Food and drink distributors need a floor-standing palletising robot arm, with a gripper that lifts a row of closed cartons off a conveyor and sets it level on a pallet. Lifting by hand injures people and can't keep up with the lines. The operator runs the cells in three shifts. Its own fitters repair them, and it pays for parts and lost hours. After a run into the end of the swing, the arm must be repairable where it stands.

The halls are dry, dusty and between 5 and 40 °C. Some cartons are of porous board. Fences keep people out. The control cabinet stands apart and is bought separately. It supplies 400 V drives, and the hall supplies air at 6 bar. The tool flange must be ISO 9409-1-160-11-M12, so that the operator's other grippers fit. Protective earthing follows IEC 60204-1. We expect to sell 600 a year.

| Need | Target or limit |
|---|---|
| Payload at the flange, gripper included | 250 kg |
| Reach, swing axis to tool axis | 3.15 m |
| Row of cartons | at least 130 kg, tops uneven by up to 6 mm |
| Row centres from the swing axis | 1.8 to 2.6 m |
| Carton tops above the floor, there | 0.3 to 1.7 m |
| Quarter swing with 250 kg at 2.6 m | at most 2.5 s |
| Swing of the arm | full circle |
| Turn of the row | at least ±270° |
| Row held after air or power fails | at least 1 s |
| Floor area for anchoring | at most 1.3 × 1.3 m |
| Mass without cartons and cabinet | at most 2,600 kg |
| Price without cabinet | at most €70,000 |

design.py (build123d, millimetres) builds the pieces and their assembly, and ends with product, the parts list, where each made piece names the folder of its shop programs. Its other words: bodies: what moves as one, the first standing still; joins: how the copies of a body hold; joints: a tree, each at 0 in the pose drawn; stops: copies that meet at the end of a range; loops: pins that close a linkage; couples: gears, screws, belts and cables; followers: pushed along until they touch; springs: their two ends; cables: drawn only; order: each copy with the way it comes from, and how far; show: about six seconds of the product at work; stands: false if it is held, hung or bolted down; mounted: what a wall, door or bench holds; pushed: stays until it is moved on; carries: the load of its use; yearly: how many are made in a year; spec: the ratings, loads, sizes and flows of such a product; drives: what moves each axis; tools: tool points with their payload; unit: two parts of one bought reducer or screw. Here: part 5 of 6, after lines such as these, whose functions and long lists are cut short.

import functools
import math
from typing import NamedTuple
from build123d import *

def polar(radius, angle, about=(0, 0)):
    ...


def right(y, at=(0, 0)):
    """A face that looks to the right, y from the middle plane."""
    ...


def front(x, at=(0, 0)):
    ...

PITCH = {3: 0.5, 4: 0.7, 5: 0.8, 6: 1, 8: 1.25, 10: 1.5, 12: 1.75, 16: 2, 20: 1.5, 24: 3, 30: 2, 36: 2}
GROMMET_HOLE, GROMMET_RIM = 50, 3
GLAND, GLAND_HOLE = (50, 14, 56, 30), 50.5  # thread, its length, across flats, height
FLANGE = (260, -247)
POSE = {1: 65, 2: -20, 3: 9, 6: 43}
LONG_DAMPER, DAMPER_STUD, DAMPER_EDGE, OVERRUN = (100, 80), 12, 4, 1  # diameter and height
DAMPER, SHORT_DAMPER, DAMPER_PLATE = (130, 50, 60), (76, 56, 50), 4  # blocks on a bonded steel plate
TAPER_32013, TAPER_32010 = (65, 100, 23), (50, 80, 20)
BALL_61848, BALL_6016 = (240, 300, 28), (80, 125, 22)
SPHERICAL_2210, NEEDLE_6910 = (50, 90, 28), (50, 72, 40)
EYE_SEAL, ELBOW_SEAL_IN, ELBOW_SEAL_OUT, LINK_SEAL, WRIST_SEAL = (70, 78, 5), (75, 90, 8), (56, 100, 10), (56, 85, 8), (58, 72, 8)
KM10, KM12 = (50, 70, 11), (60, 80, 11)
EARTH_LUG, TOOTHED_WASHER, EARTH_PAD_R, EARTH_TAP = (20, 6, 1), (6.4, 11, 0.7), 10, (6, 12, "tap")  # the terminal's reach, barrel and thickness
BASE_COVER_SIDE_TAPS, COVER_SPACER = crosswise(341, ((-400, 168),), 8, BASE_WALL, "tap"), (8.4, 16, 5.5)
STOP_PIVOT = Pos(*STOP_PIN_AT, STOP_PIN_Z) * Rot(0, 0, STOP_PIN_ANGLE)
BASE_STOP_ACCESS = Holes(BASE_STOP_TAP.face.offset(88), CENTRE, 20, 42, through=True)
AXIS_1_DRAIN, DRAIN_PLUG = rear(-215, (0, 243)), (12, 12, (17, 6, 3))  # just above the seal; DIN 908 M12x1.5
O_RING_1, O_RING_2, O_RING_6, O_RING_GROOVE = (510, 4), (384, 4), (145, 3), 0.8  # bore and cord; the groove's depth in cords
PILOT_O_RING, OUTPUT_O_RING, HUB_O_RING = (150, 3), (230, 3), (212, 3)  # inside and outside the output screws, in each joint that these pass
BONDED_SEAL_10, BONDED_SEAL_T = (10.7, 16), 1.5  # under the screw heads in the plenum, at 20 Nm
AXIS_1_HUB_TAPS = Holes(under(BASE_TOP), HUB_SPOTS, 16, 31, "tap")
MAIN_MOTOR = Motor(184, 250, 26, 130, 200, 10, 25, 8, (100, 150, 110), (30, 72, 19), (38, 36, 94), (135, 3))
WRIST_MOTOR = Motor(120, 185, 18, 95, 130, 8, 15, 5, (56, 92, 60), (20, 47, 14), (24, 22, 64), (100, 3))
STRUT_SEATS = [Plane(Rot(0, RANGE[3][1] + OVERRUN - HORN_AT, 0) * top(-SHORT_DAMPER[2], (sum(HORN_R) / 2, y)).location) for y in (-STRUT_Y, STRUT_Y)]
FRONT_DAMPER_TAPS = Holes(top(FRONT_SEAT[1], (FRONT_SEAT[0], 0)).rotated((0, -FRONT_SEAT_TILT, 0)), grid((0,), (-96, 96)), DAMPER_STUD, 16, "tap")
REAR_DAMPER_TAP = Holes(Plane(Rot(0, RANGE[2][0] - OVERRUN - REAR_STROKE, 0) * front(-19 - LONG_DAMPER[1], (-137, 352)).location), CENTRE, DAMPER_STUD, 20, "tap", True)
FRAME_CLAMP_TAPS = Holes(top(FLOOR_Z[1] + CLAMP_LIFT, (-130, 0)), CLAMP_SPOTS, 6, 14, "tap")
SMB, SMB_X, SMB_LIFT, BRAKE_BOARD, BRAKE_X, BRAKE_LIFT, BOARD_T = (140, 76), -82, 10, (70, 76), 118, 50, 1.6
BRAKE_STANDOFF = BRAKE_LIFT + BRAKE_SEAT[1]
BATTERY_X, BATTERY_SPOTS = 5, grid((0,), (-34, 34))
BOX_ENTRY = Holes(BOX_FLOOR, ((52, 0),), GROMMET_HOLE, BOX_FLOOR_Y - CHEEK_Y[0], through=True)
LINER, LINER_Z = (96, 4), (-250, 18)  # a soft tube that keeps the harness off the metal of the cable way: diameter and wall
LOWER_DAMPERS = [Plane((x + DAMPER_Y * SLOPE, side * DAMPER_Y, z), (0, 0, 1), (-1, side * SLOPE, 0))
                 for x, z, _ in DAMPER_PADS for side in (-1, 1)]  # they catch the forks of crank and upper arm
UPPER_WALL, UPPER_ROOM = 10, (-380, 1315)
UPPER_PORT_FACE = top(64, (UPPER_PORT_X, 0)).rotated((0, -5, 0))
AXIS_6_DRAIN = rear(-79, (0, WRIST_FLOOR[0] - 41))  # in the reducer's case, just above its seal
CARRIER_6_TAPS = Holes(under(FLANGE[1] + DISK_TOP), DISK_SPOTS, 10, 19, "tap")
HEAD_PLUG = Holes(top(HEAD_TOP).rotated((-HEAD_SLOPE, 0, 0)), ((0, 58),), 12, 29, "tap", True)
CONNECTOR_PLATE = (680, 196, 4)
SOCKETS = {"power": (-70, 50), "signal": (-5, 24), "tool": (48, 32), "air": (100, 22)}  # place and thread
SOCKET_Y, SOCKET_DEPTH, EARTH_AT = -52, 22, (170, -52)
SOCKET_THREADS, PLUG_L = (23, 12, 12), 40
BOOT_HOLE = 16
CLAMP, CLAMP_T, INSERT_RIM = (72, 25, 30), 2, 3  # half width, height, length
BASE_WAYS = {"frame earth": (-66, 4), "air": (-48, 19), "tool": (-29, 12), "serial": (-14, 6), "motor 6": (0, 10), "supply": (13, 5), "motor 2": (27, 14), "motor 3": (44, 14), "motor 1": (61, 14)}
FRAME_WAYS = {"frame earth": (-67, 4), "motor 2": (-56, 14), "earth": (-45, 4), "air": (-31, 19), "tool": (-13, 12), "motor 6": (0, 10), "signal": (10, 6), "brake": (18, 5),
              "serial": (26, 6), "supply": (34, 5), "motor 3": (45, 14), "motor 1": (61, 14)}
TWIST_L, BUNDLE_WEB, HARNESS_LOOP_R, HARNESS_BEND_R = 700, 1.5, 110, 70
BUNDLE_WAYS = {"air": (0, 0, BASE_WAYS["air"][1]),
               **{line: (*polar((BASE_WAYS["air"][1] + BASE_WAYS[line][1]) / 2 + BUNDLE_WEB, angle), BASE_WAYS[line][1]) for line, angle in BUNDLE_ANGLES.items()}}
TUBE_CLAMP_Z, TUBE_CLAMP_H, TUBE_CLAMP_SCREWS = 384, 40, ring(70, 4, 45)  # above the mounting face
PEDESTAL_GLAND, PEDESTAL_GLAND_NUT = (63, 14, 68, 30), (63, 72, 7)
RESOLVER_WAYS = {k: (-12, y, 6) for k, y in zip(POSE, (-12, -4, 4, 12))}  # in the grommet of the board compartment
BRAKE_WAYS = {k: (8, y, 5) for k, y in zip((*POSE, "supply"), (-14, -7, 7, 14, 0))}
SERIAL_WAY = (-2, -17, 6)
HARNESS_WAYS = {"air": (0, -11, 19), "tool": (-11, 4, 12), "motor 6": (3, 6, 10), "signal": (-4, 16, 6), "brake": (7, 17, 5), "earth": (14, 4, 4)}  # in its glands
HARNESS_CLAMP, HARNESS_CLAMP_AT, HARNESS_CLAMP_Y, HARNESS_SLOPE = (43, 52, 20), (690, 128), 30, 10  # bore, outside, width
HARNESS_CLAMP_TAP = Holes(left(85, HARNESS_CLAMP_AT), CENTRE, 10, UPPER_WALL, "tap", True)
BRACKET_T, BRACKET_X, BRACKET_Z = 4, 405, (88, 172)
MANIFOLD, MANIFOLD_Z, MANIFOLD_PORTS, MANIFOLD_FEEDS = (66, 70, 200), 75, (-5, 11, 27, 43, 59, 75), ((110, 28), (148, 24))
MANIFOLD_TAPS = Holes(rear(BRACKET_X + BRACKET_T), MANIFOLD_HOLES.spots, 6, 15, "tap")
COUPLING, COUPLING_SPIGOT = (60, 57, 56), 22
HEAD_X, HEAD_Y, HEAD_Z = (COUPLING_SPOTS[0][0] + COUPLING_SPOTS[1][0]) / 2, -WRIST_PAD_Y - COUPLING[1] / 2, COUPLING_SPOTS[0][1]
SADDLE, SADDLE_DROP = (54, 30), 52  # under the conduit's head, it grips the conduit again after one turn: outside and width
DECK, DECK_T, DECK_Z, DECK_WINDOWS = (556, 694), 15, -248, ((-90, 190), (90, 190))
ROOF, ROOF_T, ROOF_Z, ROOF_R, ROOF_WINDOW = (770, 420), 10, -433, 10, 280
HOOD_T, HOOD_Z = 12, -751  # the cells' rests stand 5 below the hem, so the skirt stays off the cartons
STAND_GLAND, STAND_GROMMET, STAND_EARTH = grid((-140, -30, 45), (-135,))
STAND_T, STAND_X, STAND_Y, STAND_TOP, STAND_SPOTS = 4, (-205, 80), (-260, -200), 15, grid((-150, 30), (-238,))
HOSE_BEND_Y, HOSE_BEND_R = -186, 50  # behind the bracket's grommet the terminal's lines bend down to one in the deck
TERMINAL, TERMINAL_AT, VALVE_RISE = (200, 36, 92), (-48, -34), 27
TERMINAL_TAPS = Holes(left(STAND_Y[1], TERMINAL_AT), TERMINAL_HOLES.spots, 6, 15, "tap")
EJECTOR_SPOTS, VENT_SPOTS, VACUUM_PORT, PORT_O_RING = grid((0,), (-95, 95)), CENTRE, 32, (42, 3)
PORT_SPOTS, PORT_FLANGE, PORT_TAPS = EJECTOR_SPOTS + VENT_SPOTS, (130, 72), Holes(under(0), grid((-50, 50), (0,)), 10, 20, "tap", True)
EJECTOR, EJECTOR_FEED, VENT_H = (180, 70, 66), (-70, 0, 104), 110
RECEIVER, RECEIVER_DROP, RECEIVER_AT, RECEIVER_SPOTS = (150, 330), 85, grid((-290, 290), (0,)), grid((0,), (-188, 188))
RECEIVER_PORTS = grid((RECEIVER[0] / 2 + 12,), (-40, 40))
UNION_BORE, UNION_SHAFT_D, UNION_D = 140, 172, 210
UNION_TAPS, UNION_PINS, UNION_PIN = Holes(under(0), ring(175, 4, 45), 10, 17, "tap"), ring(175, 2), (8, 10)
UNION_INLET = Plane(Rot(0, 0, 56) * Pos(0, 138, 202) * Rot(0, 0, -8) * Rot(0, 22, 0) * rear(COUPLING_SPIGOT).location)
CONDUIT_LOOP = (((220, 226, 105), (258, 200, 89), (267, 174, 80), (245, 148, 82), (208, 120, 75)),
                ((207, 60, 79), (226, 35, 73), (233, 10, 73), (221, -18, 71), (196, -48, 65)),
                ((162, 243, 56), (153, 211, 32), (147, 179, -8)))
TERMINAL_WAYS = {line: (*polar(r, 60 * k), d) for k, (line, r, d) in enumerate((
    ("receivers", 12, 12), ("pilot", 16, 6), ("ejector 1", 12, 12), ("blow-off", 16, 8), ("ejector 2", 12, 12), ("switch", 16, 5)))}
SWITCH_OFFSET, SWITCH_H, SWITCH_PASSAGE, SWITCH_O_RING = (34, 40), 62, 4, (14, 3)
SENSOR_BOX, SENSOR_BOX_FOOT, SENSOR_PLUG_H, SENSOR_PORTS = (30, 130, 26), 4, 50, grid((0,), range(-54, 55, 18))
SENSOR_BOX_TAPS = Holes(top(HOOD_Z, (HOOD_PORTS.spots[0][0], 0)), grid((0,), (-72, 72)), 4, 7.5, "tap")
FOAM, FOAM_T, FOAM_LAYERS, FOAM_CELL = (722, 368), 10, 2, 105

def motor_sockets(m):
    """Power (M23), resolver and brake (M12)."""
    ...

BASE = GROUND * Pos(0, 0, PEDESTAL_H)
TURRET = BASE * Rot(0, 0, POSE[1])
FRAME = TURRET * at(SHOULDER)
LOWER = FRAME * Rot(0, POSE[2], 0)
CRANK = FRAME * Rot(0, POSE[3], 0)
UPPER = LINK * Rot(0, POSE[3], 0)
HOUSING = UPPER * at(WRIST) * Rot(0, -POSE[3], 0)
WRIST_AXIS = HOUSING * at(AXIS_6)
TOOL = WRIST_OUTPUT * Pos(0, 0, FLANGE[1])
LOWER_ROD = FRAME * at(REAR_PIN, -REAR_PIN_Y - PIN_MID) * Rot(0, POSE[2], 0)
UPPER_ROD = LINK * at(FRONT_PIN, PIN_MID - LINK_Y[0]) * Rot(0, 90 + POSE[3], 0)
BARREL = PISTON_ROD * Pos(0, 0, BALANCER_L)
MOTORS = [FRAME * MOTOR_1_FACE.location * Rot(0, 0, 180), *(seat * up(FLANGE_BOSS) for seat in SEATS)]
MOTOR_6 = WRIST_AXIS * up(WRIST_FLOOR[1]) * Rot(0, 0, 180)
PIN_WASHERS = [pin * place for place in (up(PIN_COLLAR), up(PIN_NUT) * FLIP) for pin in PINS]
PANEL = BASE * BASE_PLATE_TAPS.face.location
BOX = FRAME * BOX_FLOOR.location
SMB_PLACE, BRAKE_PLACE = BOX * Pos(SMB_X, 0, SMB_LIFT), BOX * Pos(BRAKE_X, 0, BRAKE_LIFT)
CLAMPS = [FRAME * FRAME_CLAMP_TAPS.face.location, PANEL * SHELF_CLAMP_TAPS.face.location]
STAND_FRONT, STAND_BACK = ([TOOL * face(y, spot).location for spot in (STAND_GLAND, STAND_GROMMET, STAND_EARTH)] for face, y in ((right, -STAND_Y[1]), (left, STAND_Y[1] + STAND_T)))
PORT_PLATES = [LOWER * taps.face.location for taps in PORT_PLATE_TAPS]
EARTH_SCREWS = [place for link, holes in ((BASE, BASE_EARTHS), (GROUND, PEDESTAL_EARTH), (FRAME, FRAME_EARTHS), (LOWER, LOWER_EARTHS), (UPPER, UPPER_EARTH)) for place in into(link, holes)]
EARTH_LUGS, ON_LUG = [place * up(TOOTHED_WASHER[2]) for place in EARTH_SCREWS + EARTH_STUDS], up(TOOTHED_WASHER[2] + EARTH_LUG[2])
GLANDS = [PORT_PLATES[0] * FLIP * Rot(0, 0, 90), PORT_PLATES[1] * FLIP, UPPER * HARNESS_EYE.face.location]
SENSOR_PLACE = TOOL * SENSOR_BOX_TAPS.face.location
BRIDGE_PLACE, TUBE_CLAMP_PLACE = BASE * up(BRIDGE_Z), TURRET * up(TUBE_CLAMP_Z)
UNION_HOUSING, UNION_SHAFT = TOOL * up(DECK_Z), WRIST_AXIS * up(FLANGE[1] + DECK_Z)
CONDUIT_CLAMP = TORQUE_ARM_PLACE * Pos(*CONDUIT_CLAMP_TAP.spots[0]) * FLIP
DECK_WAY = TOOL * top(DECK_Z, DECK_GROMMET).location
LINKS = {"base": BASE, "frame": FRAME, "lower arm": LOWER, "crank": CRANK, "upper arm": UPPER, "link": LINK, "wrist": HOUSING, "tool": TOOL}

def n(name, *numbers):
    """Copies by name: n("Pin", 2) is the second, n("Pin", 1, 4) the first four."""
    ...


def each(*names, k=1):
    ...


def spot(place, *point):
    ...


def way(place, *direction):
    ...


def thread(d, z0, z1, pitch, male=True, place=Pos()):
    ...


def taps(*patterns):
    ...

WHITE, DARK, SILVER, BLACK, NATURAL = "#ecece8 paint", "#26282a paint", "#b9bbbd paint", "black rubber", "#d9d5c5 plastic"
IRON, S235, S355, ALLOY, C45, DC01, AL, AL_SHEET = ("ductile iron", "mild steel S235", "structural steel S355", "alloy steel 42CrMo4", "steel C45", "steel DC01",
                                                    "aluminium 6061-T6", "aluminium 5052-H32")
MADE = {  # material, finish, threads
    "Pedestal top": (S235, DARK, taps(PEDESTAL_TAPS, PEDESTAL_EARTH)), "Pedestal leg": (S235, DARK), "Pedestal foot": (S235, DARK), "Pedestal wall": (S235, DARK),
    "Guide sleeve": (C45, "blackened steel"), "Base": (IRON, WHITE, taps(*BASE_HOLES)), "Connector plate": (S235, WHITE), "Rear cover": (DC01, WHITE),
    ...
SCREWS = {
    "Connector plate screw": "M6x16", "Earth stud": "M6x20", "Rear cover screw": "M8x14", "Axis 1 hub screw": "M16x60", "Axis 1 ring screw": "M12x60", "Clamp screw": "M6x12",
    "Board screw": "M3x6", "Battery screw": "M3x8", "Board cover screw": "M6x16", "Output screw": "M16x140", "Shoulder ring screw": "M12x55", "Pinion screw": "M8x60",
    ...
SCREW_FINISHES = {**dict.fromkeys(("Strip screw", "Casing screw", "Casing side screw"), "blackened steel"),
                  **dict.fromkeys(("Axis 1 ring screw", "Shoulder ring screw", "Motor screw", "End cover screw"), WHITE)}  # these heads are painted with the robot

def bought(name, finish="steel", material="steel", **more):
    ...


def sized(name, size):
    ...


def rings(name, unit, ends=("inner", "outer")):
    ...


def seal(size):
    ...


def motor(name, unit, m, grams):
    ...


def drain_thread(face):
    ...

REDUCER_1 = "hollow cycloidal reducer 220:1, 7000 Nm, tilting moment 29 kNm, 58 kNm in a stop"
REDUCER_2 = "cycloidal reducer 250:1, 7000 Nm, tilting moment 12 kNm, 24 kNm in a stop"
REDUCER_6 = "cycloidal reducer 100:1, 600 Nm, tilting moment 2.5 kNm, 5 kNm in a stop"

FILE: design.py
ROTARY_UNION = (f"through-bore rotary union with slip ring {UNION_BORE}x{UNION_D}, one air way DN16 for 10 bar, 10 gold rings 250 V 5 A for supply, fieldbus and earth, "
                "keyed multi-couplings NW36, 60 rpm, IP65")
PIECES = {
    **{name: {"folder": name.lower().replace(" ", "_"), **dict(zip(("material", "finish", "threads"), facts))} for name, facts in MADE.items()},
    **{name: {"bought": f"ISO4762 {size}", "finish": SCREW_FINISHES.get(name, "zinc steel")} for name, size in SCREWS.items()},
    "Floor bolt": {"bought": "ISO4017 M24x140", "finish": "blackened steel"}, "Floor washer": {"bought": "ISO7089 M24"}, "Earth nut": {"bought": "ISO4032 M6"},
    "Fork screw": {"bought": "ISO4017 M12x25"}, "Stop pin screw": {"bought": "ISO4026 M10x35"}, "Elbow set screw": {"bought": "ISO4026 M10x20"},
    "Output dowel": {"bought": "ISO2338 10x30"}, "Tool dowel": {"bought": "ISO2338 12x28"},
    **{f"{name} O-ring": {"bought": sized("ORING", size), "material": "rubber NBR"} for name, size in (
        ("Axis 1", O_RING_1), ("Shoulder", O_RING_2), ("Axis 6", O_RING_6), ("Motor", MAIN_MOTOR.o_ring), ("Wrist motor", WRIST_MOTOR.o_ring), ("Port", PORT_O_RING),
        ("Output", OUTPUT_O_RING), ("Pilot", PILOT_O_RING), ("Crank hub", HUB_O_RING), ("Switch", SWITCH_O_RING))},
    "Sealing washer M10": bought(sized("steel washer with bonded NBR lip", (*BONDED_SEAL_10, BONDED_SEAL_T)), "zinc steel"),
    "Rear cover spacer": bought(sized("spacer sleeve", COVER_SPACER), "zinc steel"),
    **{f"{name} grommet": bought(f"slit cable grommet for a {GROMMET_HOLE} hole, {count} ways, IP67", BLACK, "rubber NBR") for name, count in (("Board", 10), ("Terminal", len(TERMINAL_WAYS)))},
    **{name: bought(f"slit cable clamp insert, {len(ways)} ways", BLACK, "rubber NBR") for name, ways in (("Clamp insert", FRAME_WAYS), ("Base clamp insert", BASE_WAYS))},
    "Button boot": bought(f"push-button boot for a {BOOT_HOLE} hole, IP67", BLACK, "silicone"),
    **{name: bought(f"{kind}, M50x1.5", "dark grey plastic", "PA6", threads=[thread(GLAND[0], 0, -GLAND[1], 1.5)])
       for name, kind in (("Conduit gland", "conduit gland NW36"), ("Harness gland", f"split cable gland with strain relief, {len(HARNESS_WAYS)} ways"))},
    "Pedestal gland": bought(f"split cable gland with strain relief, {len(BUNDLE_WAYS)} ways, M63x1.5", "dark grey plastic", "PA6", threads=[thread(PEDESTAL_GLAND[0], 0, -PEDESTAL_GLAND[1], 1.5)]),
    "Tube clamp": bought(f"split compression cable clamp for a bore of {LINER[0] - 2 * LINER[1]}, {len(BUNDLE_WAYS)} ways, with four M6 draw screws", BLACK, "rubber NBR", grams=450),
    "Harness clamp": bought("rubber-lined pipe clamp 40 to 43, M10 stud", "zinc steel", grams=90, threads=[thread(10, 0, -UPPER_WALL - 8, PITCH[10])]),
    "Edge guard": bought("polyurethane wear strip 36x3", BLACK, "rubber", flexible=True),
    "Window guard": bought("polyurethane wear strip 24x3", NATURAL, "rubber", flexible=True),
    "Hose fitting": bought("push-in fitting for 8 mm hose, M10 with seal", "nickel", "brass", threads=[thread(10, 0, -10, PITCH[10])]),
    **motor("Motor", "AC servo motor 400 V 30 Nm 24 A, peak 75 Nm 60 A, with shaft seal, resolver and 24 V brake of 35 Nm", MAIN_MOTOR, (6000, 10000, 6500, 3000, 400, 600)),
    **motor("Wrist motor", "AC servo motor 400 V 6 Nm 5 A, peak 17 Nm 14 A, with shaft seal, resolver and 24 V brake of 8 Nm", WRIST_MOTOR, (2200, 2400, 1700, 800, 200, 250)),
    "Axis 1 hub": bought(REDUCER_1, threads=taps(AXIS_1_HUB_TAPS)), "Axis 1 pinion": bought(REDUCER_1), "Axis 1 case": bought(REDUCER_1, WHITE, IRON, threads=drain_thread(AXIS_1_DRAIN)),
    **rings("Axis 1 bearing", REDUCER_1),
    **{name: bought(REDUCER_1, BLACK, "rubber NBR") for name in ("Axis 1 seal", "Tube seal")},
    **{name: bought(REDUCER_2) for name in ("Shoulder carrier", "Shoulder pinion")}, "Shoulder case": bought(REDUCER_2, WHITE, IRON), **rings("Shoulder bearing", REDUCER_2),
    "Shoulder seal": bought(REDUCER_2, BLACK, "rubber NBR"),
    "Axis 6 carrier": bought(REDUCER_6, threads=taps(CARRIER_6_TAPS)), "Axis 6 pinion": bought(REDUCER_6), "Axis 6 case": bought(REDUCER_6, WHITE, IRON, threads=drain_thread(AXIS_6_DRAIN)),
    **rings("Axis 6 bearing", REDUCER_6),
    "Axis 6 seal": bought(REDUCER_6, BLACK, "rubber NBR"),
    **rings("Hub bearing", sized("sealed ball bearing 61848,", BALL_61848)), **rings("Journal bearing", sized("sealed ball bearing 6016,", BALL_6016)),
    **rings("Rod bearing", sized("sealed spherical roller bearing BS2-2210,", SPHERICAL_2210)), **rings("Needle bearing", sized("needle roller bearing NA6910,", NEEDLE_6910)),
    **rings("Elbow", sized("tapered roller bearing 32013 X,", TAPER_32013), ("cone", "cup")), **rings("Pivot", sized("tapered roller bearing 32010 X,", TAPER_32010), ("cone", "cup")),
    **{name: bought(f"lock nut {kind} M{size[0]}x{pitch}", WHITE if name == "Pin nut" else "zinc steel", threads=[thread(size[0], 0, size[2], pitch, False)])
       for name, kind, size, pitch in (("Elbow nut", "KM12", KM12, 2), ("Pivot nut", "KM10", KM10, 1.5), ("Pin nut", "KM10", KM10, 1.5))},
    "Eye seal": seal(EYE_SEAL), "Elbow inner seal": seal(ELBOW_SEAL_IN), "Elbow outer seal": seal(ELBOW_SEAL_OUT), "Link seal": seal(LINK_SEAL), "Wrist seal": seal(WRIST_SEAL),
    "Circlip": bought("circlip DIN 472 95x3", "blackened steel", "spring steel", flexible=True), "Wear band": bought("PTFE guide strip 9.8x1.55", "white plastic", "PTFE", flexible=True),
    "Long damper": bought(f"{sized('polyurethane buffer', LONG_DAMPER)}, 95 Shore A, M{DAMPER_STUD} stud", NATURAL, "rubber", threads=[thread(DAMPER_STUD, 0, -DAMPER_STUD, PITCH[DAMPER_STUD])]),
    **{name: bought(f"{sized('polyurethane buffer', size)} on a steel plate, {shore} Shore A", NATURAL, "rubber") for name, size, shore in (("Damper", DAMPER, 95), ("Short damper", SHORT_DAMPER, 97))},
    "Earth lug": bought("ring terminal DIN 46234 6-6, tinned", "nickel", "copper"), "Toothed washer": bought("toothed lock washer DIN 6798 A 6.4", "zinc steel", "spring steel"),
    "Access plug": bought(f"blanking plug for a {BASE_STOP_ACCESS.d} hole", BLACK, "rubber NBR"),
    "Oil plug": bought("magnetic screw plug DIN 908 M20x1.5 with seal", "blackened steel", threads=[thread(20, 0, -12, PITCH[20])]),
    "Drain plug": bought("magnetic screw plug DIN 908 M12x1.5 with seal", "blackened steel", threads=[thread(DRAIN_PLUG[0], 0, -DRAIN_PLUG[1], 1.5)]),
    **{name: bought(f"hexagon spacer M3x{length}, male and female", "brass", "brass", threads=[thread(3, 0, -6, PITCH[3]), thread(3, length, length - 7, PITCH[3], False)])
       for name, length in (("Short standoff", SMB_LIFT), ("Long standoff", BRAKE_STANDOFF))},
    **{name: bought(kind, "nickel", "brass", threads=[thread(SOCKETS[key][1], 0, -SOCKET_DEPTH, 1.5)]) for name, key, kind in (
        ("Power socket", "power", "keyed panel socket M50, 18 poles, 630 V 30 A, 70 A peak"), ("Signal socket", "signal", "keyed panel socket M24, 8 poles, 50 V 2 A"),
        ("Tool socket", "tool", "keyed panel socket M32, 31 poles, 250 V 5 A"), ("Air fitting", "air", "bulkhead union M22x1.5, 24 degree seat, 16 bar"))},
    **{f"Panel nut M{d}": bought(f"panel nut M{d}x1.5", "nickel", "brass", threads=[thread(d, 0, 6, 1.5, False)]) for d in (*(d for _, d in SOCKETS.values()), PEDESTAL_GLAND[0])},
    "Power plug": bought("keyed motor plug M23, 630 V 30 A, 70 A peak", "nickel", "zinc", grams=110, threads=[thread(23, 2, 10, 1, False)]),
    "Signal plug": bought("keyed plug M12, 8 poles, 30 V 2 A", "nickel", "zinc", grams=25, threads=[thread(12, 2, 10, 1, False)]),
    "Battery": bought("lithium battery pack 7.2 V, primary, with fuse, protection diode and keyed plug", "blue plastic", "ABS", grams=70),
    "Manifold": bought("air and signal manifold, 6 outlets, 10 bar", "#4a5056 paint", "aluminium", grams=1900, threads=taps(MANIFOLD_TAPS)),
    "Conduit head": bought("conduit holder NW36 with multi-coupling and a second clamping saddle", "dark grey plastic", "PA6", grams=230),
    "Rotary union housing": bought(ROTARY_UNION, "aluminium", "aluminium", grams=4000, threads=taps(UNION_TAPS)), "Rotary union shaft": bought(ROTARY_UNION, "aluminium", "aluminium", grams=3500),
    "Valve terminal": bought("valve terminal, 8 valves 24 V, with fieldbus node, inputs, and non-return valve and pressure sensor in its supply", "black plastic", "aluminium", grams=1800, threads=taps(TERMINAL_TAPS)),
    "Air tank": bought("air reservoir 1 l, 16 bar, with foot", "#6a6c70 paint", "aluminium", grams=900),
    "Air receiver": bought("air reservoir 5 l, 10 bar, with foot", "#6a6c70 paint", "aluminium", grams=1900),
    "Ejector": bought("multi-stage vacuum ejector, 10 l/s of free air at 6 bar, with non-return flap and silencer", "aluminium", "aluminium", grams=1100, threads=taps(PORT_TAPS)),
    "Vent valve": bought("air-piloted vacuum vent valve DN28, normally shut", "aluminium", "aluminium", grams=800, threads=taps(PORT_TAPS)),
    "Vacuum switch": bought("vacuum switch 24 V with analogue output and keyed M12 plug, M10 with seal", "black plastic", "brass", grams=70, threads=[thread(10, 0, -10, PITCH[10])]),
    "Sensor box": bought("IO-Link hub 24 V, 6 analogue inputs, with keyed M8 plugs, IP67", "black plastic", "PA6", grams=160),
    "Vacuum gauge": bought("vacuum gauge 40, M12x1", "black plastic", "brass", grams=80, threads=[thread(12, 0, -16, 1)]),
    "Gauge nut": bought("panel nut M12x1", "brass", "brass", threads=[thread(12, 0, 6, 1, False)]),
    "Flow valve": bought("ball flow valve for vacuum, M20x1.5", "aluminium", "aluminium", grams=15, threads=[thread(20, 0, -12, PITCH[20])]),
}

# The six eyes: the body that carries the pin, and the body and piece that carry the eye
PIN_BODIES = ("frame", "link", "link", "wrist", "frame", "upper arm")
EYES = (("lower rod", "Lower rod eye-1"), ("lower rod", "Lower rod eye-2"), ("upper rod", "Upper rod eye-1"), ("upper rod", "Upper rod eye-2"),
        ("piston rod", "Piston rod eye-1"), ("barrel", "Balancer head-1"))


def motor_fixed(k, name="Motor"):
    return each(*(f"{name} {part}" for part in ("housing", "stator", "brake", "resolver", "lid")), k=k) + n(f"{name} bearing outer", 2 * k - 1, 2 * k)


def motor_turning(k, name="Motor"):
    return n(f"{name} rotor", k) + n(f"{name} bearing inner", 2 * k - 1, 2 * k)


def shoulder_fixed(k):
    return each("Shoulder case", "Shoulder seal", k=k) + n("Shoulder bearing outer", 2 * k - 1, 2 * k)


def shoulder_turning(k):
    return n("Shoulder carrier", k) + n("Shoulder bearing inner", 2 * k - 1, 2 * k)


AXIS_1_FIXED, AXIS_1_TURNING = each("Axis 1 hub", "Tube seal") + n("Axis 1 bearing inner", 1, 2), each("Axis 1 case", "Axis 1 seal") + n("Axis 1 bearing outer", 1, 2)
AXIS_6_FIXED, AXIS_6_TURNING = each("Axis 6 case", "Axis 6 seal") + n("Axis 6 bearing outer", 1, 2), n("Axis 6 carrier") + n("Axis 6 bearing inner", 1, 2)
PINIONS = ("Axis 1 pinion-1", "Shoulder pinion-1", "Shoulder pinion-2", "Axis 6 pinion-1")
BODIES = {
    "base": ["Base-1"],
    "stop pin": ["Stop pin-1"],

    "frame": [*each("Frame", "Cable tube", "Cable liner", "Tube clamp", "Window guard", "Cable clamp", "Clamp insert", "Axis 1 O-ring", "Measurement board", "Brake release board", "Battery", "Board gasket", "Board cover"),
              *AXIS_1_TURNING, "Board grommet-1", *n("Button boot", 1, 4), *n("Motor O-ring", 1, 3),
              *n("Axis 1 ring screw", 1, 24), *n("Clamp screw", 1, 2), *n("Short damper", 1, 2), *n("Damper screw", 9, 12), *n("Long damper", 1, 4),
              *n("Short standoff", 1, 4), *n("Long standoff", 1, 4), *n("Board screw", 1, 8),
              *n("Battery screw", 1, 2), *n("Board cover screw", 1, 8), *shoulder_fixed(1), *shoulder_fixed(2), *n("Shoulder O-ring", 1, 2), *n("Motor flange", 1, 2),
              *n("Shoulder ring screw", 1, 48), *n("Oil plug", 1, 7), "Drain plug-1", *motor_fixed(1), *motor_fixed(2), *motor_fixed(3), *n("Motor screw", 1, 12), *n("Power plug", 1, 3), *n("Signal plug", 1, 6)],
    "lower arm": [*each("Lower arm", "Output dowel", "Hub bearing outer", "Journal bearing outer"), *shoulder_turning(1), *n("Output screw", 1, 18), *n("Damper", 1, 4), *n("Damper screw", 1, 8),
                  *n("Port plate", 1, 2), *n("Port plate screw", 1, 4), *n("Harness gland", 1, 2), *n("Panel nut M50", 3, 4),
                  *each("Output O-ring", "Pilot O-ring"), *n("Elbow cup", 1, 2), *n("Elbow inner seal", 1, 2), *n("Elbow outer seal", 1, 2)],
    "crank": [*each("Crank", "Crank hub", "Crank journal", "Hub bearing inner", "Journal bearing inner", "Rod bearing inner", "Fork shaft", "Thrust sleeve", "Cover washer", "Fork screw"),
              *shoulder_turning(2), "Output dowel-2", *n("Crank output screw", 1, 18), "Output O-ring-2", *n("Pilot O-ring", 2, 3), "Crank hub O-ring-1", *n("Crank hub screw", 1, 2)],
    "parallel rod": ["Parallel rod-1", *n("Rod bearing outer", 1, 2)],
    "upper arm": [*each("Upper arm", "Link shaft", "Balancer shaft", "Wrist shaft"), *each("Rod bearing inner", "Fork shaft", "Thrust sleeve", "Cover washer", "Fork screw", k=2),
                  *n("Support ring", 1, 2), *n("Elbow cone", 1, 2), *n("Elbow nut", 1, 2), *n("Pivot cone", 1, 4), *n("Pivot nut", 1, 2), *n("Elbow set screw", 1, 2), *n("Wrist ring", 1, 2),
                  *each("Harness bracket", "Harness clamp", "Edge guard"), "Harness gland-3", "Panel nut M50-5", *n("Harness bracket screw", 1, 2)],
    "link": ["Link-1", "Link seal-1", "Bearing cap-1", *n("Pivot cup", 1, 2)],
    "lower rod": ["Lower rod tube-1"],
    "upper rod": ["Upper rod tube-1"],
    "barrel": [*each("Balancer barrel", "Blanking screw", "Barrel flange", "End cover", "Guide ring", "Circlip", "Outer spring", "Inner spring"), *n("End cover screw", 1, 12)],
    "piston rod": [*each("Piston rod", "Piston", "Wear band", "Spring guide"), *n("Spring guide screw", 1, 3)],
    "wrist": [*each("Wrist housing", "Wrist guard", "Manifold bracket", "Manifold", "Conduit head", "Axis 6 O-ring", "Wrist motor O-ring"),
              *n("Pivot cup", 3, 4), *n("Bearing cap", 2, 3), *n("Wrist seal", 1, 2), *AXIS_6_FIXED,
              *n("Axis 6 ring screw", 1, 12), *motor_fixed(1, "Wrist motor"), *n("Wrist motor screw", 1, 4), "Oil plug-8", "Drain plug-2", "Power plug-4", *n("Signal plug", 7, 8),
              *n("Wrist pad screw", 1, 4), *n("Manifold screw", 1, 2), *n("Conduit head screw", 1, 2), *each("Torque arm", "Rotary union shaft"), *n("Torque arm screw", 1, 2), "Harness clamp-2"],
    "tool": [*each("Turning disk", "Tool adapter", "Tool dowel", "Gripper deck", "Vacuum gauge", "Gauge nut", "Terminal bracket", "Valve terminal", "Air tank", "Hood plate", "Vent valve",
                   "Hood gasket", "Suction plate", "Skirt plate", "Sensor box", "Conduit gland", "Rotary union housing"), *n("Rotary union screw", 1, 4), *n("Terminal grommet", 1, 2),
             *AXIS_6_TURNING, *each("Panel nut M50", "Earth stud", "Earth nut", k=2), *n("Sealing washer M10", 1, 14), *n("Hose fitting", 1, 2),
             *n("Ejector", 1, 2), *n("Port O-ring", 1, 3), *n("Air receiver", 1, 2), *n("Receiver screw", 1, 4),
             *(copy for name, count in (("Disk screw", 10), ("Tool screw", 11), ("Deck screw", 8), ("Cross beam", 2), ("Beam screw", 8), ("Gripper web", 2), ("Web screw", 12),
                                        ("Gripper casing", 2), ("Casing screw", 12), ("Casing side screw", 4), ("Terminal screw", 2), ("Equipment screw", 4), ("Plenum screw", 14), ("Hood screw", 10),
                                        ("Foam pad", FOAM_LAYERS), ("Cell rest", 18), ("Vacuum switch", 6), ("Switch O-ring", 6), ("Sensor box screw", 2),
                                        ("Flow valve", 18), ("Skirt", 2), ("Long skirt strip", 2), ("Short skirt strip", 2), ("Strip screw", 18)) for copy in n(name, 1, count))],
    **{f"rotor {k}": [*motor_turning(k), PINIONS[k - 1], f"Pinion screw-{k}"] for k in (1, 2, 3)},
    "rotor 6": [*motor_turning(1, "Wrist motor"), PINIONS[3], "Wrist pinion screw-1"],
}
for k, (pin_body, (eye_body, eye)) in enumerate(zip(PIN_BODIES, EYES), 1):
    BODIES[pin_body] += [*(copy for j in (k, k + 6) for copy in each("Support washer", "Thrust ring", "Eye ring", k=j)), *each("Needle bearing inner", "Pin nut", k=k),
                         *(n("Rod pin", k) if k < 6 else ())]
    BODIES[eye_body] += [eye, *each("Needle bearing outer", "Eye seal", k=k), f"Eye seal-{k + 6}"]
EARTH_BODIES = (*["base"] * 5, "frame", "frame", "lower arm", "lower arm", "upper arm", "base", "tool")
for k, body in enumerate(EARTH_BODIES, 1):
    BODIES[body] += each("Toothed washer", "Earth lug", k=k) + n("Earth screw", k) * (k <= len(EARTH_SCREWS))

PRESSED = {
    "Base-1": ["Access plug-1"], "Frame-1": each("Cable tube", "Board grommet"), "Board cover-1": n("Button boot", 1, 4), "Terminal bracket-1": ["Terminal grommet-1"],
    "Gripper deck-1": ["Terminal grommet-2"], "Link shaft-1": ["Support ring-1"], "Balancer shaft-1": ["Support ring-2"],
    "Shoulder carrier-1": ["Output dowel-1"], "Shoulder carrier-2": ["Output dowel-2"],
    "Lower arm-1": [*n("Elbow cup", 1, 2), *n("Elbow inner seal", 1, 2), *n("Elbow outer seal", 1, 2)],
    "Crank-1": each("Crank journal", "Fork shaft"), "Crank hub-1": ["Hub bearing inner-1"], "Crank journal-1": ["Journal bearing inner-1"],
    "Parallel rod-1": n("Rod bearing outer", 1, 2), "Upper arm-1": ["Fork shaft-2", "Link shaft-1", "Balancer shaft-1"], "Link-1": [*n("Pivot cup", 1, 2), "Link seal-1", "Bearing cap-1"],
    "Wrist housing-1": [*n("Pivot cup", 3, 4), *n("Bearing cap", 2, 3), *n("Wrist seal", 1, 2)], "Turning disk-1": ["Tool dowel-1"],
    **{eye: [*each("Needle bearing outer", "Eye seal", k=k), f"Eye seal-{k + 6}"] for k, (_, eye) in enumerate(EYES, 1)},
}
WALL_COPIES = ("Pedestal wall-1", "Pedestal rear wall-1", "Pedestal wall-2", "Pedestal wall-3")
WELDED = [
    # MAG fillet welds
    *((f"Pedestal leg-{k}", other) for k in range(1, 5) for other in ("Pedestal top-1", f"Pedestal foot-{k}", WALL_COPIES[k - 1], WALL_COPIES[k - 2])),
    *(("Pedestal bridge-1", wall) for wall in WALL_COPIES[::2]), ("Balancer barrel-1", "Barrel flange-1"),
    # Butt welds with full penetration: TIG root, MAG fill, dressed flush and tested for cracks
    *((f"{rod} rod tube-1", f"{rod} rod eye-{k}") for rod in ("Lower", "Upper") for k in (1, 2)),
    ("Piston rod-1", "Piston rod eye-1"), ("Balancer barrel-1", "Balancer head-1"),
]

# Order of assembly
ABOVE, BELOW, RIGHT, LEFT, BEHIND = [0, 0, 1], [0, 0, -1], way(FRAME, 0, -1, 0), way(FRAME, 0, 1, 0), way(BASE, -1, 0, 0)
UP_BARREL, DOWN_BARREL, STOP_AXIS = way(BARREL, 0, 0, 1), way(BARREL, 0, 0, -1), way(BASE * STOP_PIVOT, 1, 0, 0)
TOOL_FRONT, TOOL_BACK = way(TOOL, 0, -1, 0), way(TOOL, 0, 1, 0)


def put(side, travel, *steps):
    """One step for each copy or list of copies, all from one side."""
    return [{"put": [step] if isinstance(step, str) else step, "from": side, "travel": travel} for step in steps]


def group(name, first, *steps):
    return {"group": name, "steps": [{"put": [first] if isinstance(first, str) else first}, *steps]}


def sealed(name, grooved, fitted, side, travel):
    """On the bench O-rings are greased into their grooves and a dowel is pressed in; they go in with the piece that has the grooves."""
    return [group(name, grooved, *put([-v for v in side], 40, fitted)), *put(side, travel, f"@{name}")]


def motor_group(k, side, name="Motor", copy=None, screw=None):
    inward = [-v for v in side]
    return [group(f"motor {k}", motor_fixed(copy or k, name) + motor_turning(copy or k, name),
                  *put(inward, 100, f"{name} O-ring-{copy or k}", PINIONS[k - 1], screw or f"Pinion screw-{k}")), *put(side, 350, f"@motor {k}")]


def eye_steps(k, side):
    return [*put(side, 70, each("Needle bearing inner", "Needle bearing outer", k=k), f"Eye seal-{k + 6}"), *put([-v for v in side], 70, f"Eye seal-{k}")]


def washer_steps(side, travel, *numbers):
    """Each support washer goes on with its two rings greased onto it."""
    return [step for k in numbers for step in (group(f"washer {k}", f"Support washer-{k}", *put(way(PIN_WASHERS[k - 1], 0, 0, 1), 20, each("Thrust ring", "Eye ring", k=k))),
                                               *put(side, travel, f"@washer {k}"))]


def fork_steps(k):
    return [*put(RIGHT, 150, f"Fork shaft-{k}"), *put(LEFT, 80, *each("Thrust sleeve", "Cover washer", "Fork screw", k=k))]


def earth_steps(*numbers):
    return put(way(EARTH_LUGS[numbers[0] - 1], 0, 0, 1), 30, *(n(name, *numbers) for name in ("Toothed washer", "Earth lug", "Earth screw")))


def gland_group(k, holder):
    return group(f"gland {k}", holder, *put(way(GLANDS[k - 1], 0, 0, 1), 30, f"Harness gland-{k}"), *put(way(GLANDS[k - 1], 0, 0, -1), 30, f"Panel nut M50-{k + 2}"))


def port_steps(k):
    return [gland_group(k, f"Port plate-{k}"), *put(way(PORT_PLATES[k - 1], 0, 0, 1), 500, f"@gland {k}", n("Port plate screw", 2 * k - 1, 2 * k))]


def shoulder_steps(k, side, screw):
    return [*sealed(f"reducer {k + 1}", shoulder_fixed(k) + shoulder_turning(k), each("Output dowel", "Output O-ring", "Pilot O-ring", k=k), side, 280),
            *put(side, 280, n(screw, 1, 18), f"Shoulder O-ring-{k}", f"Motor flange-{k}", n("Shoulder ring screw", 24 * k - 23, 24 * k), n("Oil plug", 3 * k - 2, 3 * k)),
            *motor_group(k + 1, side), *put(side, 300, n("Motor screw", 4 * k + 1, 4 * k + 4))]


ORDER = [
    {"put": ["Pedestal top-1"]}, *put(BELOW, 700, n("Pedestal leg", 1, 4), WALL_COPIES[0], "Pedestal bridge-1", list(WALL_COPIES[1:]), n("Pedestal foot", 1, 4)), *put(ABOVE, 40, n("Guide sleeve", 1, 2)), *earth_steps(5),
    *put(ABOVE, 400, "Pedestal gland-1"), *put(BELOW, 50, "Panel nut M63-1"),
    group("turret", "Frame-1", *put(BELOW, 260, "Cable tube-1"), *sealed("reducer 1", AXIS_1_FIXED + AXIS_1_TURNING, "Axis 1 O-ring-1", BELOW, 260),
          *put(BELOW, 260, n("Axis 1 ring screw", 1, 24)), *put(way(TURRET, -1, 0, 0), 40, "Drain plug-1"),
          group("base", "Base-1", *put(ABOVE, 160, "Stop pin-1"), *put(STOP_AXIS, 320, "Stop pin screw-1", "Access plug-1")), *put(BELOW, 260, "@base", n("Axis 1 hub screw", 1, 18))),
    *put(ABOVE, 100, "@turret"),
    *({"put": n(name, k, k + 3), "path": [[0, 0, 150], [600 * v for v in way(BASE, 0, side, 0)]]} for name in ("Floor washer", "Floor bolt") for k, side in ((1, 1), (5, -1))),
    *motor_group(1, ABOVE), *put(ABOVE, 300, n("Motor screw", 1, 4), "Oil plug-7", "Cable liner-1", "Tube clamp-1", "Clamp insert-1", "Cable clamp-1", n("Clamp screw", 1, 2), "Long damper-2"),
    *earth_steps(6, 7), *put(RIGHT, 40, "Window guard-1"), *put(way(FRAME, *FRONT_DAMPER_TAPS.face.z_dir), 30, n("Long damper", 3, 4)),
    *put(way(FRAME, *STRUT_SEATS[0].z_dir), 80, n("Short damper", 1, 2), n("Damper screw", 9, 12)),
    group("lower arm", "Lower arm-1", *put(way(LOWER, -1, 0, 0), 60, n("Damper", 1, 4)),
          *(step for k, face in enumerate(LOWER_DAMPERS, 1) for step in put(way(LOWER, *face.z_dir), 80, n("Damper screw", 2 * k - 1, 2 * k))),
          *port_steps(1), *port_steps(2), *earth_steps(8, 9), *put(way(CRANK, -1, 0, -0.3), 500, "Crank-1"),
          *put(LEFT, 150, each("Hub bearing inner", "Hub bearing outer")), *sealed("crank hub", "Crank hub-1", ["Pilot O-ring-3", "Crank hub O-ring-1"], LEFT, 150),
          *put(LEFT, 150, n("Crank hub screw", 1, 2), "Elbow inner seal-2"),
          *put(RIGHT, 150, each("Journal bearing inner", "Journal bearing outer"), "Crank journal-1", "Elbow inner seal-1"),
          group("parallel rod", "Parallel rod-1", *put(RIGHT, 60, *(each("Rod bearing inner", "Rod bearing outer", k=k) for k in (1, 2)))),
          *put(way(CRANK, -1, 0, 1), 300, "@parallel rod"), *fork_steps(1)),
    *put(ABOVE, 700, "@lower arm"), *put(way(FRAME, *REAR_DAMPER_TAP.face.z_dir), 30, "Long damper-1"),
    *shoulder_steps(1, RIGHT, "Output screw"), *shoulder_steps(2, LEFT, "Crank output screw"),
    group("upper arm", "Upper arm-1", *put(way(UPPER, *-UPPER_PORT_FACE.z_dir), 60, "Edge guard-1"), *earth_steps(10),
          {"put": ["Harness clamp-1"], "path": [[length * v for v in side] for length, side in ((20, RIGHT), (93, way(UPPER, -90, 0, 22)), (200, RIGHT))]}),
    *put(ABOVE, 250, "@upper arm"),
    *(step for k, side, shaft in ((2, LEFT, "Balancer shaft-1"), (1, RIGHT, "Link shaft-1"))
      for step in put(side, 350, shaft, f"Support ring-{k}", each("Elbow cone", "Elbow cup", k=k), f"Elbow nut-{k}", f"Elbow outer seal-{k}")),
    *put(way(UPPER, 0, 0, -1), 50, n("Elbow set screw", 1, 2)), *fork_steps(2),
    group("wrist", "Wrist housing-1", *sealed("reducer 6", AXIS_6_FIXED + AXIS_6_TURNING, "Axis 6 O-ring-1", BELOW, 80),
          *put(BELOW, 80, n("Axis 6 ring screw", 1, 12)), group("disk", "Turning disk-1", *put(BELOW, 40, "Tool dowel-1")), *put(BELOW, 80, "@disk", n("Disk screw", 1, 10)),
          *motor_group(4, ABOVE, "Wrist motor", 1, "Wrist pinion screw-1"), *put(ABOVE, 250, n("Wrist motor screw", 1, 4)), *put(way(HOUSING, 1, 0, 0), 40, "Oil plug-8"),
          *put(way(HOUSING, -1, 0, 0), 40, "Drain plug-2"), *put(RIGHT, 80, "Wrist seal-1", "Rod pin-4", "Wrist guard-1", n("Wrist pad screw", 1, 2)), *put(LEFT, 80, "Wrist seal-2")),
    *put(way(UPPER, 1, 0, 0), 200, "@wrist"),
    *(step for k, side in ((1, RIGHT), (2, LEFT)) for step in put(side, 80, f"Wrist ring-{k}", each("Pivot cone", "Pivot cup", k=k + 2))),
    *put(RIGHT, 300, "Wrist shaft-1"), *put(LEFT, 80, "Pivot nut-2", "Bearing cap-3"), *put(RIGHT, 80, "Bearing cap-2"),
    group("upper rod", "Upper rod tube-1", *put(way(UPPER_ROD, 0, 0, -1), 40, "Upper rod eye-1"), *put(way(UPPER_ROD, 0, 0, 1), 40, "Upper rod eye-2"), *eye_steps(3, LEFT), *eye_steps(4, RIGHT)),
    group("link", "Link-1", *put(RIGHT, 80, "Rod pin-2"), *put(LEFT, 80, each("Pivot cone", "Pivot cup"), "Link seal-1", "Rod pin-3"),
          *washer_steps(LEFT, 90, 3), *put(LEFT, 90, "@upper rod"), *washer_steps(LEFT, 80, 9), *put(LEFT, 80, "Pin nut-3")),
    *washer_steps(RIGHT, 120, 4), *put(RIGHT, 120, "@link"), *washer_steps(RIGHT, 120, 10), *put(RIGHT, 120, "Pin nut-4", each("Pivot cone", "Pivot cup", k=2), "Pivot nut-1", "Bearing cap-1"),
    group("lower rod", "Lower rod tube-1", *put(way(LOWER_ROD, 0, 0, -1), 40, "Lower rod eye-1"), *put(way(LOWER_ROD, 0, 0, 1), 40, "Lower rod eye-2"), *eye_steps(1, RIGHT), *eye_steps(2, RIGHT)),
    *put(RIGHT, 100, "Rod pin-1"), *washer_steps(RIGHT, 100, 1, 2), *put(RIGHT, 100, "@lower rod"), *washer_steps(RIGHT, 100, 7, 8), *put(RIGHT, 100, n("Pin nut", 1, 2)),
    group("barrel", "Balancer barrel-1", *put(UP_BARREL, 30, "Balancer head-1"), *put(DOWN_BARREL, 30, "Barrel flange-1"), *eye_steps(6, LEFT), *put(way(BARREL, *HEAD_PLUG.face.z_dir), 150, "Blanking screw-1")),
    group("end cover", "End cover-1", *put(UP_BARREL, 40, "Guide ring-1", "Circlip-1")),
    group("piston", "Piston-1", {"put": ["Wear band-1"], "in_place": "opened"}, *put(DOWN_BARREL, 80, "Spring guide-1"), *put(UP_BARREL, 40, n("Spring guide screw", 1, 3))),
    group("balancer", "Piston rod-1", *put(DOWN_BARREL, 40, "Piston rod eye-1"), *eye_steps(5, LEFT), *put(UP_BARREL, 700, "@end cover", "Inner spring-1", "Outer spring-1", "@piston", "@barrel"),
          *put(DOWN_BARREL, 60, n("End cover screw", 1, 12))),
    *put(LEFT, 120, "Rod pin-5"), *washer_steps(LEFT, 120, 5, 6), *put(LEFT, 120, "@balancer"), *washer_steps(LEFT, 120, 11, 12), *put(LEFT, 120, n("Pin nut", 5, 6)),
    gland_group(3, "Harness bracket-1"), *put(LEFT, 150, "@gland 3", n("Harness bracket screw", 1, 2)),
    group("board cover", "Board cover-1", *put(LEFT, 20, n("Button boot", 1, 4))),
    *put(LEFT, 100, "Board grommet-1", n("Short standoff", 1, 4) + n("Long standoff", 1, 4), "Battery-1", n("Battery screw", 1, 2), each("Measurement board", "Brake release board"), n("Board screw", 1, 8),
         "Board gasket-1", "@board cover", n("Board cover screw", 1, 8), ["Power plug-1", "Power plug-4", *n("Signal plug", 1, 2), *n("Signal plug", 7, 8)]),
    *put(BELOW, 40, n("Power plug", 2, 3) + n("Signal plug", 3, 6)),
    group("connector plate", "Connector plate-1", *put(BEHIND, 50, each("Power socket", "Signal socket", "Tool socket", "Air fitting", "Earth stud")),
          *put(way(BASE, 1, 0, 0), 40, "Toothed washer-11", "Earth lug-11", [*(f"Panel nut M{d}-1" for _, d in SOCKETS.values()), "Earth nut-1"], "Clamp shelf-1"),
          *put(BEHIND, 40, n("Shelf screw", 1, 2)), *put(BELOW, 100, "Base clamp insert-1", "Cable clamp-2", n("Shelf screw", 3, 4))),
    *earth_steps(1, 4), *put(BEHIND, 200, "@connector plate", n("Connector plate screw", 1, 8)), *put(BEHIND, 250, "Rear cover-1"), *put(ABOVE, 40, n("Rear cover screw", 1, 4)),
    *put(way(BASE, 1, 0, 0), 70, n("Rear cover spacer", 1, 2)), *put(way(BASE, 0, -1, 0), 40, "Rear cover side screw-1"), *put(way(BASE, 0, 1, 0), 40, "Rear cover side screw-2"),
    group("manifold", "Manifold-1", *put(way(HOUSING, -1, 0, 0), 100, "Manifold bracket-1", n("Manifold screw", 1, 2))),
    *put(way(HOUSING, 1, 0, 0), 150, "@manifold"), *put(RIGHT, 100, "Conduit head-1", n("Wrist pad screw", 3, 4) + n("Conduit head screw", 1, 2)),
    *put(LEFT, 100, "Torque arm-1", n("Torque arm screw", 1, 2), "Harness clamp-2"), *put(BELOW, 300, "Tool adapter-1", n("Tool screw", 1, 11)),
    group("deck", "Gripper deck-1", *put(ABOVE, 40, "Terminal grommet-2", each("Rotary union housing", "Rotary union shaft")), *put(BELOW, 40, n("Rotary union screw", 1, 4), n("Gripper web", 1, 2)),
          *put(ABOVE, 300, n("Web screw", 1, 8), n("Cross beam", 1, 2), n("Beam screw", 1, 8), each("Terminal bracket", "Air tank"), n("Equipment screw", 1, 4)),
          *put(TOOL_FRONT, 100, "Valve terminal-1"), *put(TOOL_BACK, 40, [*n("Terminal screw", 1, 2), "Conduit gland-1", "Earth stud-2"]),
          *put(TOOL_FRONT, 60, "Toothed washer-12", "Earth lug-12", ["Panel nut M50-2", "Earth nut-2", "Terminal grommet-1"])),
    group("hood", "Hood plate-1", *put(ABOVE, 180, n("Hose fitting", 1, 2), n("Vacuum switch", 1, 6), "Sensor box-1", n("Sensor box screw", 1, 2)),
          *(step for k, unit in enumerate((*n("Ejector", 1, 2), "Vent valve-1"), 1) for step in sealed(f"port {k}", unit, f"Port O-ring-{k}", ABOVE, 180)),
          *put(BELOW, 40, n("Sealing washer M10", 1, 6), n("Plenum screw", 1, 6))),
    group("suction plate", "Suction plate-1", *put(BELOW, 40, n("Flow valve", 1, 18), n("Cell rest", 1, 18), *n("Foam pad", 1, FOAM_LAYERS)), *put(ABOVE, 40, "Hood gasket-1", n("Switch O-ring", 1, 6))),
    *put(BELOW, 420, "@deck", n("Deck screw", 1, 8), "Skirt plate-1", n("Web screw", 9, 12), n("Air receiver", 1, 2), n("Receiver screw", 1, 4),
         "@hood", n("Sealing washer M10", 7, 14), n("Plenum screw", 7, 14), "@suction plate", n("Hood screw", 1, 10)),
    group("casing", "Gripper casing-1", *put(TOOL_FRONT, 40, "Vacuum gauge-1"), *put(TOOL_BACK, 40, "Gauge nut-1")),
    *put(TOOL_FRONT, 400, "@casing", n("Casing screw", 1, 6), "Skirt-1", "Long skirt strip-1", n("Strip screw", 1, 5)),
    *put(TOOL_BACK, 400, "Gripper casing-2", n("Casing screw", 7, 12), "Skirt-2", "Long skirt strip-2", n("Strip screw", 6, 10)),
    *put(way(TOOL, 1, 0, 0), 40, "Short skirt strip-1", n("Strip screw", 11, 14) + n("Casing side screw", 1, 2)), *put(way(TOOL, -1, 0, 0), 40, "Short skirt strip-2", n("Strip screw", 15, 18) + n("Casing side screw", 3, 4)),
]

# Harness
X, Y, Z, NX, NY, NZ = (1, 0, 0), (0, 1, 0), (0, 0, 1), (-1, 0, 0), (0, -1, 0), (0, 0, -1)


def via(body, point, heading, place=None):
    place = place or LINKS[body]
    return [body, spot(place, *point), way(place, *heading)]


def in_arc(body, place, radius, start, end):
    """Round the place's z, from one direction to another."""
    hand = 1 if end > start else -1
    return [via(body, polar(radius, a), polar(hand, a + 90), place) for a in range(start, end + hand, 30 * hand)]


def in_clamp(body, line):
    place, ways, heading = (CLAMPS[0], FRAME_WAYS, X) if body == "frame" else (CLAMPS[1], BASE_WAYS, NX)
    return [via(body, (heading[0] * end * (CLAMP[2] / 2 + INSERT_RIM), ways[line][0], CLAMP[1] / 2), heading, place) for end in (-1, 1)]


def from_socket(socket, pin=(0, 0)):
    return [via("base", (pin[0] + SOCKETS[socket][0], pin[1] + SOCKET_Y, CONNECTOR_PLATE[2] - SOCKET_DEPTH), NZ, PANEL)]


def from_lug(k):
    length, barrel, thickness = EARTH_LUG
    return [via(EARTH_BODIES[k - 1], (length, 0, (barrel + thickness) / 2), X, EARTH_LUGS[k - 1])]


def on_axis_1(line):
    """From the pedestal's gland to the tube's clamp, in the slow helix that the turn of axis 1 gives."""
    x, y, _ = BUNDLE_WAYS[line]
    lay = (-y * math.radians(POSE[1]), x * math.radians(POSE[1]), TWIST_L)
    return [via("base", (x, y, PEDESTAL_GLAND[3]), lay, BRIDGE_PLACE), via("frame", (x, y, 0), lay, TUBE_CLAMP_PLACE)]


def through_axis_1(line):
    """Through the base's clamp, down into the pedestal and round its bridge, up the axis and over into the frame's clamp."""
    x, y, _ = BUNDLE_WAYS[line]
    flat, aside, r = BASE_WAYS[line][0], FRAME_WAYS[line][0] - y, HARNESS_LOOP_R
    loop = BRIDGE_PLACE * right(-y, (-r, -PEDESTAL_GLAND[1])).location
    over = TUBE_CLAMP_PLACE * Pos(x, y, TUBE_CLAMP_H) * Rot(0, 0, math.degrees(math.atan2(aside, 130))) * right(0, (HARNESS_BEND_R - x, 0)).location
    return [*in_clamp("base", line), via("base", (-300, flat, 50), (1, 0, -0.5)), via("base", (-2 * (r + x), flat, -80), NZ), *in_arc("base", loop, r + x, 180, 360),
            *on_axis_1(line), *in_arc("frame", over, HARNESS_BEND_R - x, 180, 90), *in_clamp("frame", line)]


def from_board(board, connector, slot, side):
    """From a board's connector (on its upper side 1, or its underside -1) out through the grommet in the compartment's floor."""
    x, y = BOX_ENTRY.spots[0][0] + slot[0], slot[1]
    start = via("frame", (*connector, BOARD_T * (side > 0)), (0, 0, side), board)
    over = [via("frame", ((SMB_X + connector[0] + x) / 2, (connector[1] + y) / 2, 46), (x - SMB_X - connector[0], y - connector[1], 0), BOX)] * (side > 0)
    return [start, *over, via("frame", (x, y, GROMMET_RIM), NZ, BOX), via("frame", (x, y, -BOX_ENTRY.depth), NZ, BOX)]


def to_plug(k, plug):
    place = (MOTORS[k - 1] * motor_sockets(MAIN_MOTOR)[plug]) if k < 6 else MOTOR_6 * motor_sockets(WRIST_MOTOR)[plug]
    return [via("frame" if k < 6 else "wrist", (0, 0, PLUG_L), NZ, place)]


def to_motor_1(dx, dz):
    return [via("frame", (-308 + dx, 215, -276 + dz), Y), via("frame", (-308 + dx, 300, -262 + dz), Y), via("frame", (-362 + dx, 395, -200 + dz), (-1, 0, 1))]


def to_motor_2(dx):
    return [via("frame", (-30 + dx, -200, -288), NY), via("frame", (-30 + dx, -300, -292), NY), via("frame", (-15 + dx, -450, -315), (0.1, -1, 0.1)), via("frame", (dx, -546, -200), Z)]


def to_motor_3(dx, dz):
    return [via("frame", (-288 + dx, 225, -320 + dz), Y), via("frame", (-288 + dx, 290, -320 + dz), Y), via("frame", (-130 + dx, 510, -290 + dz), (1, 0.5, 0.3))]


def turned_back(line, z):
    """From the frame's clamp in a half turn to the left, and back along the cheek."""
    x, y = FRAME_CLAMP_TAPS.face.origin.X + CLAMP[2] / 2 + INSERT_RIM, 109
    r = y - FRAME_WAYS[line][0]
    return [via("frame", (x + r, y, -332), (0, 1, -0.2)), via("frame", (x, y + r, -342), NX), via("frame", (-228, y + r - 14, z), NX)]


def bundle(line, body, point, rise, aside=0):
    """The air hose lies on the outside of each bow."""
    y, off, _ = HARNESS_WAYS[line]
    (x, z), (dx, dz) = polar(off, rise + (-90 if body == "upper arm" else 90), point), polar(1, rise)
    return via(body, (x, y + aside, z), (dx, 0, dz))


def in_gland(line, body, k):
    return [via(body, (*HARNESS_WAYS[line][:2], z), Z, GLANDS[k]) for z in (-GLAND[1], GLAND[3])]


def to_elbow(line):
    """From the frame's clamp between the struts, in a bow round the crank's hub, and past the ribs from gland to gland in the lower arm."""
    y, off, _ = HARNESS_WAYS[line]
    return [bundle(line, "frame", (80, -255), 58), bundle(line, "lower arm", (190, -70), 78), bundle(line, "lower arm", (100, 105), 128), *in_gland(line, "lower arm", 0),
            via("lower arm", (80, y + 2 * off, 920), (-0.25, 0, 1)), *backward(in_gland(line, "lower arm", 1))]


def round_elbow(line):
    """In a bow through the upper arm's hump."""
    return [bundle(line, "upper arm", point, rise) for point, rise in (((136, -14), 32), ((172, 70), 103), ((126, 182), 100), ((210, 256), -14))]


def up_the_arms(line):
    """On through the upper arm's clamp, and through a gland past the wrist's pivot."""
    y, off, _ = HARNESS_WAYS[line]
    return [*to_elbow(line), *round_elbow(line),
            *(bundle(line, "upper arm", polar(end * HARNESS_CLAMP[2] / 2, -HARNESS_SLOPE, HARNESS_CLAMP_AT), -HARNESS_SLOPE, HARNESS_CLAMP_Y) for end in (-1, 1)),
            via("upper arm", (985 - y, 80 + y / 2, 75 + off), (1, 0.8, -0.16)), *in_gland(line, "upper arm", 2), via("wrist", (140, 190 + y, 50 + off), X)]


RESOLVER_PLUGS = {1: (58, -21), 2: (58, -7), 3: (58, 7), 6: (58, 21)}
SERIAL_PLUG, BATTERY_PLUG = (38, -21), (38, 21)
BRAKE_PLUGS, BRAKE_SUPPLY = {1: (-24, -20), 2: (-24, -10), 3: (-24, 10), 6: (-24, 20)}, (-24, 0)
RESOLVER_LEADS = {k: from_board(SMB_PLACE, plug, RESOLVER_WAYS[k], 1) for k, plug in RESOLVER_PLUGS.items()}
BRAKE_LEADS = {k: from_board(BRAKE_PLACE, plug, BRAKE_WAYS[k], -1) for k, plug in BRAKE_PLUGS.items()}
MANIFOLD_X = BRACKET_X + BRACKET_T + MANIFOLD[0] / 2
RECEIVER_X, RECEIVER_Z = RECEIVER_AT[1][0] - RECEIVER_PORTS[0][0], ROOF_Z - ROOF_T - RECEIVER_DROP


def backward(points):
    return [[body, point, [-v for v in heading]] for body, point, heading in points[::-1]]


def rearward(y, z):
    return [via("frame", (-190, y, z), NX)]


def cable(d, *runs, finish=BLACK):
    return {"d": d, "finish": finish, "through": [point for run in runs for point in run]}


def earth_lead(*runs, to):
    return cable(4, *runs, backward(from_lug(to)), finish="green plastic")


def to_conduit(z, dx, dy, out):
    """From an outlet of the manifold down to the conduit's head."""
    return [via("wrist", (MANIFOLD_X, -MANIFOLD[1] / 2 - 10, z), NY), via("wrist", (MANIFOLD_X - 22, -out, z - 18), (-0.6, -0.6, -0.5)),
            via("wrist", (HEAD_X + dx, HEAD_Y + dy, HEAD_Z + COUPLING[2] / 2), (-0.55, -0.1, -1))]


def round_the_flange():
    """The conduit's loop, held at its head, in the torque arm's clamp, in the head's saddle and at the union's inlet."""
    reach = HARNESS_CLAMP_TAP.face.origin.Y - HARNESS_CLAMP_Y
    points = [via("wrist", (HEAD_X - COUPLING[0] / 2 - COUPLING_SPIGOT, HEAD_Y, HEAD_Z), NX)]
    holds = ([via("wrist", (end * HARNESS_CLAMP[2] / 2, 0, -reach), NX, CONDUIT_CLAMP) for end in (1, -1)],
             [via("wrist", (HEAD_X + end * SADDLE[1] / 2, HEAD_Y, HEAD_Z - SADDLE_DROP), NX) for end in (1, -1)],
             [via("wrist", (0, 0, COUPLING_SPIGOT), NZ, UNION_SHAFT * UNION_INLET.location)])
    for span, hold in zip(CONDUIT_LOOP, holds):
        path = [Vector(*point) for point in (points[-1][1], *(spot(WRIST_AXIS, *polar(r, angle), FLANGE[1] + z) for r, angle, z in span), hold[0][1])]
        points += [via("wrist", b, (b - a).normalized() + (c - b).normalized(), Pos()) for a, b, c in zip(path, path[1:], path[2:])] + hold
    return points


def from_terminal(x, place, offset, lift):
    """From the valve terminal's front, in a loop, to a way through its bracket."""
    y, end = STAND_Y[1] - TERMINAL[1] - VALVE_RISE, (TOOL.inverse() * place * Pos(*offset)).position
    z = TERMINAL_AT[1] - offset[1]
    return [via("tool", (x, y, z), NY), via("tool", ((x + end.X) / 2, y - (z - end.Z) / 2, (z + end.Z) / 2), (end.X - x, 0, end.Z - z)),
            via("tool", (end.X, y, end.Z), Y), via("tool", (*offset, lift), NZ, place)]

def to_hood(line, x, *end):
    """From the valve terminal through the grommets of its bracket and of the deck, down into the skirt."""
    *offset, d = TERMINAL_WAYS[line]
    bend = in_arc("tool", TOOL * front(STAND_GROMMET[0] + offset[0], (HOSE_BEND_Y, STAND_GROMMET[1] - HOSE_BEND_R)).location, HOSE_BEND_R + offset[1], 90, 0)
    return cable(d, from_terminal(x, STAND_FRONT[1], offset, GROMMET_RIM), bend, [via("tool", (*offset, z), NZ, DECK_WAY) for z in (GROMMET_RIM, -DECK_T)],
                 [via("tool", *point) for point in end])


def down_to(x, y, height):
    """Through the skirt plate's window to a port above the hood plate."""
    return ((x, y, ROOF_Z), NZ), ((x, y, HOOD_Z + height), NZ)


def to_sensor_box(switch, port, *bends):
    """From a vacuum switch, over the ejectors and through the webs' windows."""
    points = (switch, *bends, (SENSOR_BOX_TAPS.face.origin.X, port[1]))
    over = [via("tool", (*b, HOOD_Z + VENT_H + 10), (c[0] - a[0], c[1] - a[1], 0)) for a, b, c in zip(points, points[1:], points[2:])]
    return cable(4, [via("tool", (*switch, HOOD_Z + SWITCH_H), Z), *over, via("tool", (*port, SENSOR_PLUG_H), NZ, SENSOR_PLACE)])


GREY, BLUE = "light grey plastic", "#4f86d0 plastic"
CABLES = [
    cable(14, from_socket("power", (-12, 8)), through_axis_1("motor 1"), turned_back("motor 1", -318), to_motor_1(0, 0), to_plug(1, 0), finish=GREY),
    cable(14, from_socket("power", (12, 8)), through_axis_1("motor 2"), [via("frame", (-52, -110, -308), (0.45, -1, 0.25))], to_motor_2(0), to_plug(2, 0), finish=GREY),
    cable(14, from_socket("power", (-10, -10)), through_axis_1("motor 3"), turned_back("motor 3", -338), to_motor_3(0, 0), to_plug(3, 0), finish=GREY),
    cable(10, from_socket("power", (8, -12)), through_axis_1("motor 6"), up_the_arms("motor 6"), to_plug(6, 0)),
    cable(6, RESOLVER_LEADS[1], rearward(100, -268), to_motor_1(14, 22), to_plug(1, 1), finish=GREY),
    cable(6, RESOLVER_LEADS[2], [via("frame", (-84, -40, -282), NY)], to_motor_2(-18), to_plug(2, 1), finish=GREY),
    cable(6, RESOLVER_LEADS[3], rearward(115, -300), to_motor_3(14, 6), to_plug(3, 1), finish=GREY),
    cable(6, RESOLVER_LEADS[6], [via("frame", (-170, 130, -280), NX), via("frame", (-220, 66, -270), NY)], in_clamp("frame", "signal"), up_the_arms("signal"), to_plug(6, 1)),
    cable(5, BRAKE_LEADS[1], rearward(108, -256), to_motor_1(0, 22), to_plug(1, 2), finish=GREY),
    cable(5, BRAKE_LEADS[2], [via("frame", (-68, -40, -278), NY)], to_motor_2(18), to_plug(2, 2), finish=GREY),
    cable(5, BRAKE_LEADS[3], rearward(123, -312), to_motor_3(14, -6), to_plug(3, 2), finish=GREY),
    cable(5, BRAKE_LEADS[6], [via("frame", (-170, 140, -272), NX), via("frame", (-212, 72, -272), NY)], in_clamp("frame", "brake"), up_the_arms("brake"), to_plug(6, 2)),
    cable(6, from_socket("signal"), through_axis_1("serial"), [via("frame", (-72, 66, -302), Y)], backward(from_board(SMB_PLACE, SERIAL_PLUG, SERIAL_WAY, 1))),
    cable(5, from_socket("power", (0, 17)), through_axis_1("supply"), [via("frame", (-82, 66, -300), Y)], backward(from_board(BRAKE_PLACE, BRAKE_SUPPLY, BRAKE_WAYS["supply"], -1))),
    *(cable(1.6, [via("frame", (BATTERY_X + pole, 28, 26), Y, BOX), via("frame", (-20, 38 + pole, 30), NX, BOX),
                  via("frame", (BATTERY_PLUG[0] - pole, BATTERY_PLUG[1], BOARD_T), NZ, SMB_PLACE)], finish=finish) for pole, finish in ((1.25, "red plastic"), (-1.25, BLACK))),
    earth_lead(from_socket("power", (-20, -2)), [via("base", (-490, 125, 45), (1, 0.8, 0)), via("base", (-425, 140, 50), (1, -0.4, 0.3))], to=1),
    earth_lead(from_lug(2), [via("base", (-425, -122, 66), NX), via("base", (-472, -95, 78), Y)], through_axis_1("frame earth"),
               [via("frame", (-84, -102, -340), (0, -1, -0.4)), via("frame", (-118, -140, -358), NX)], to=6),
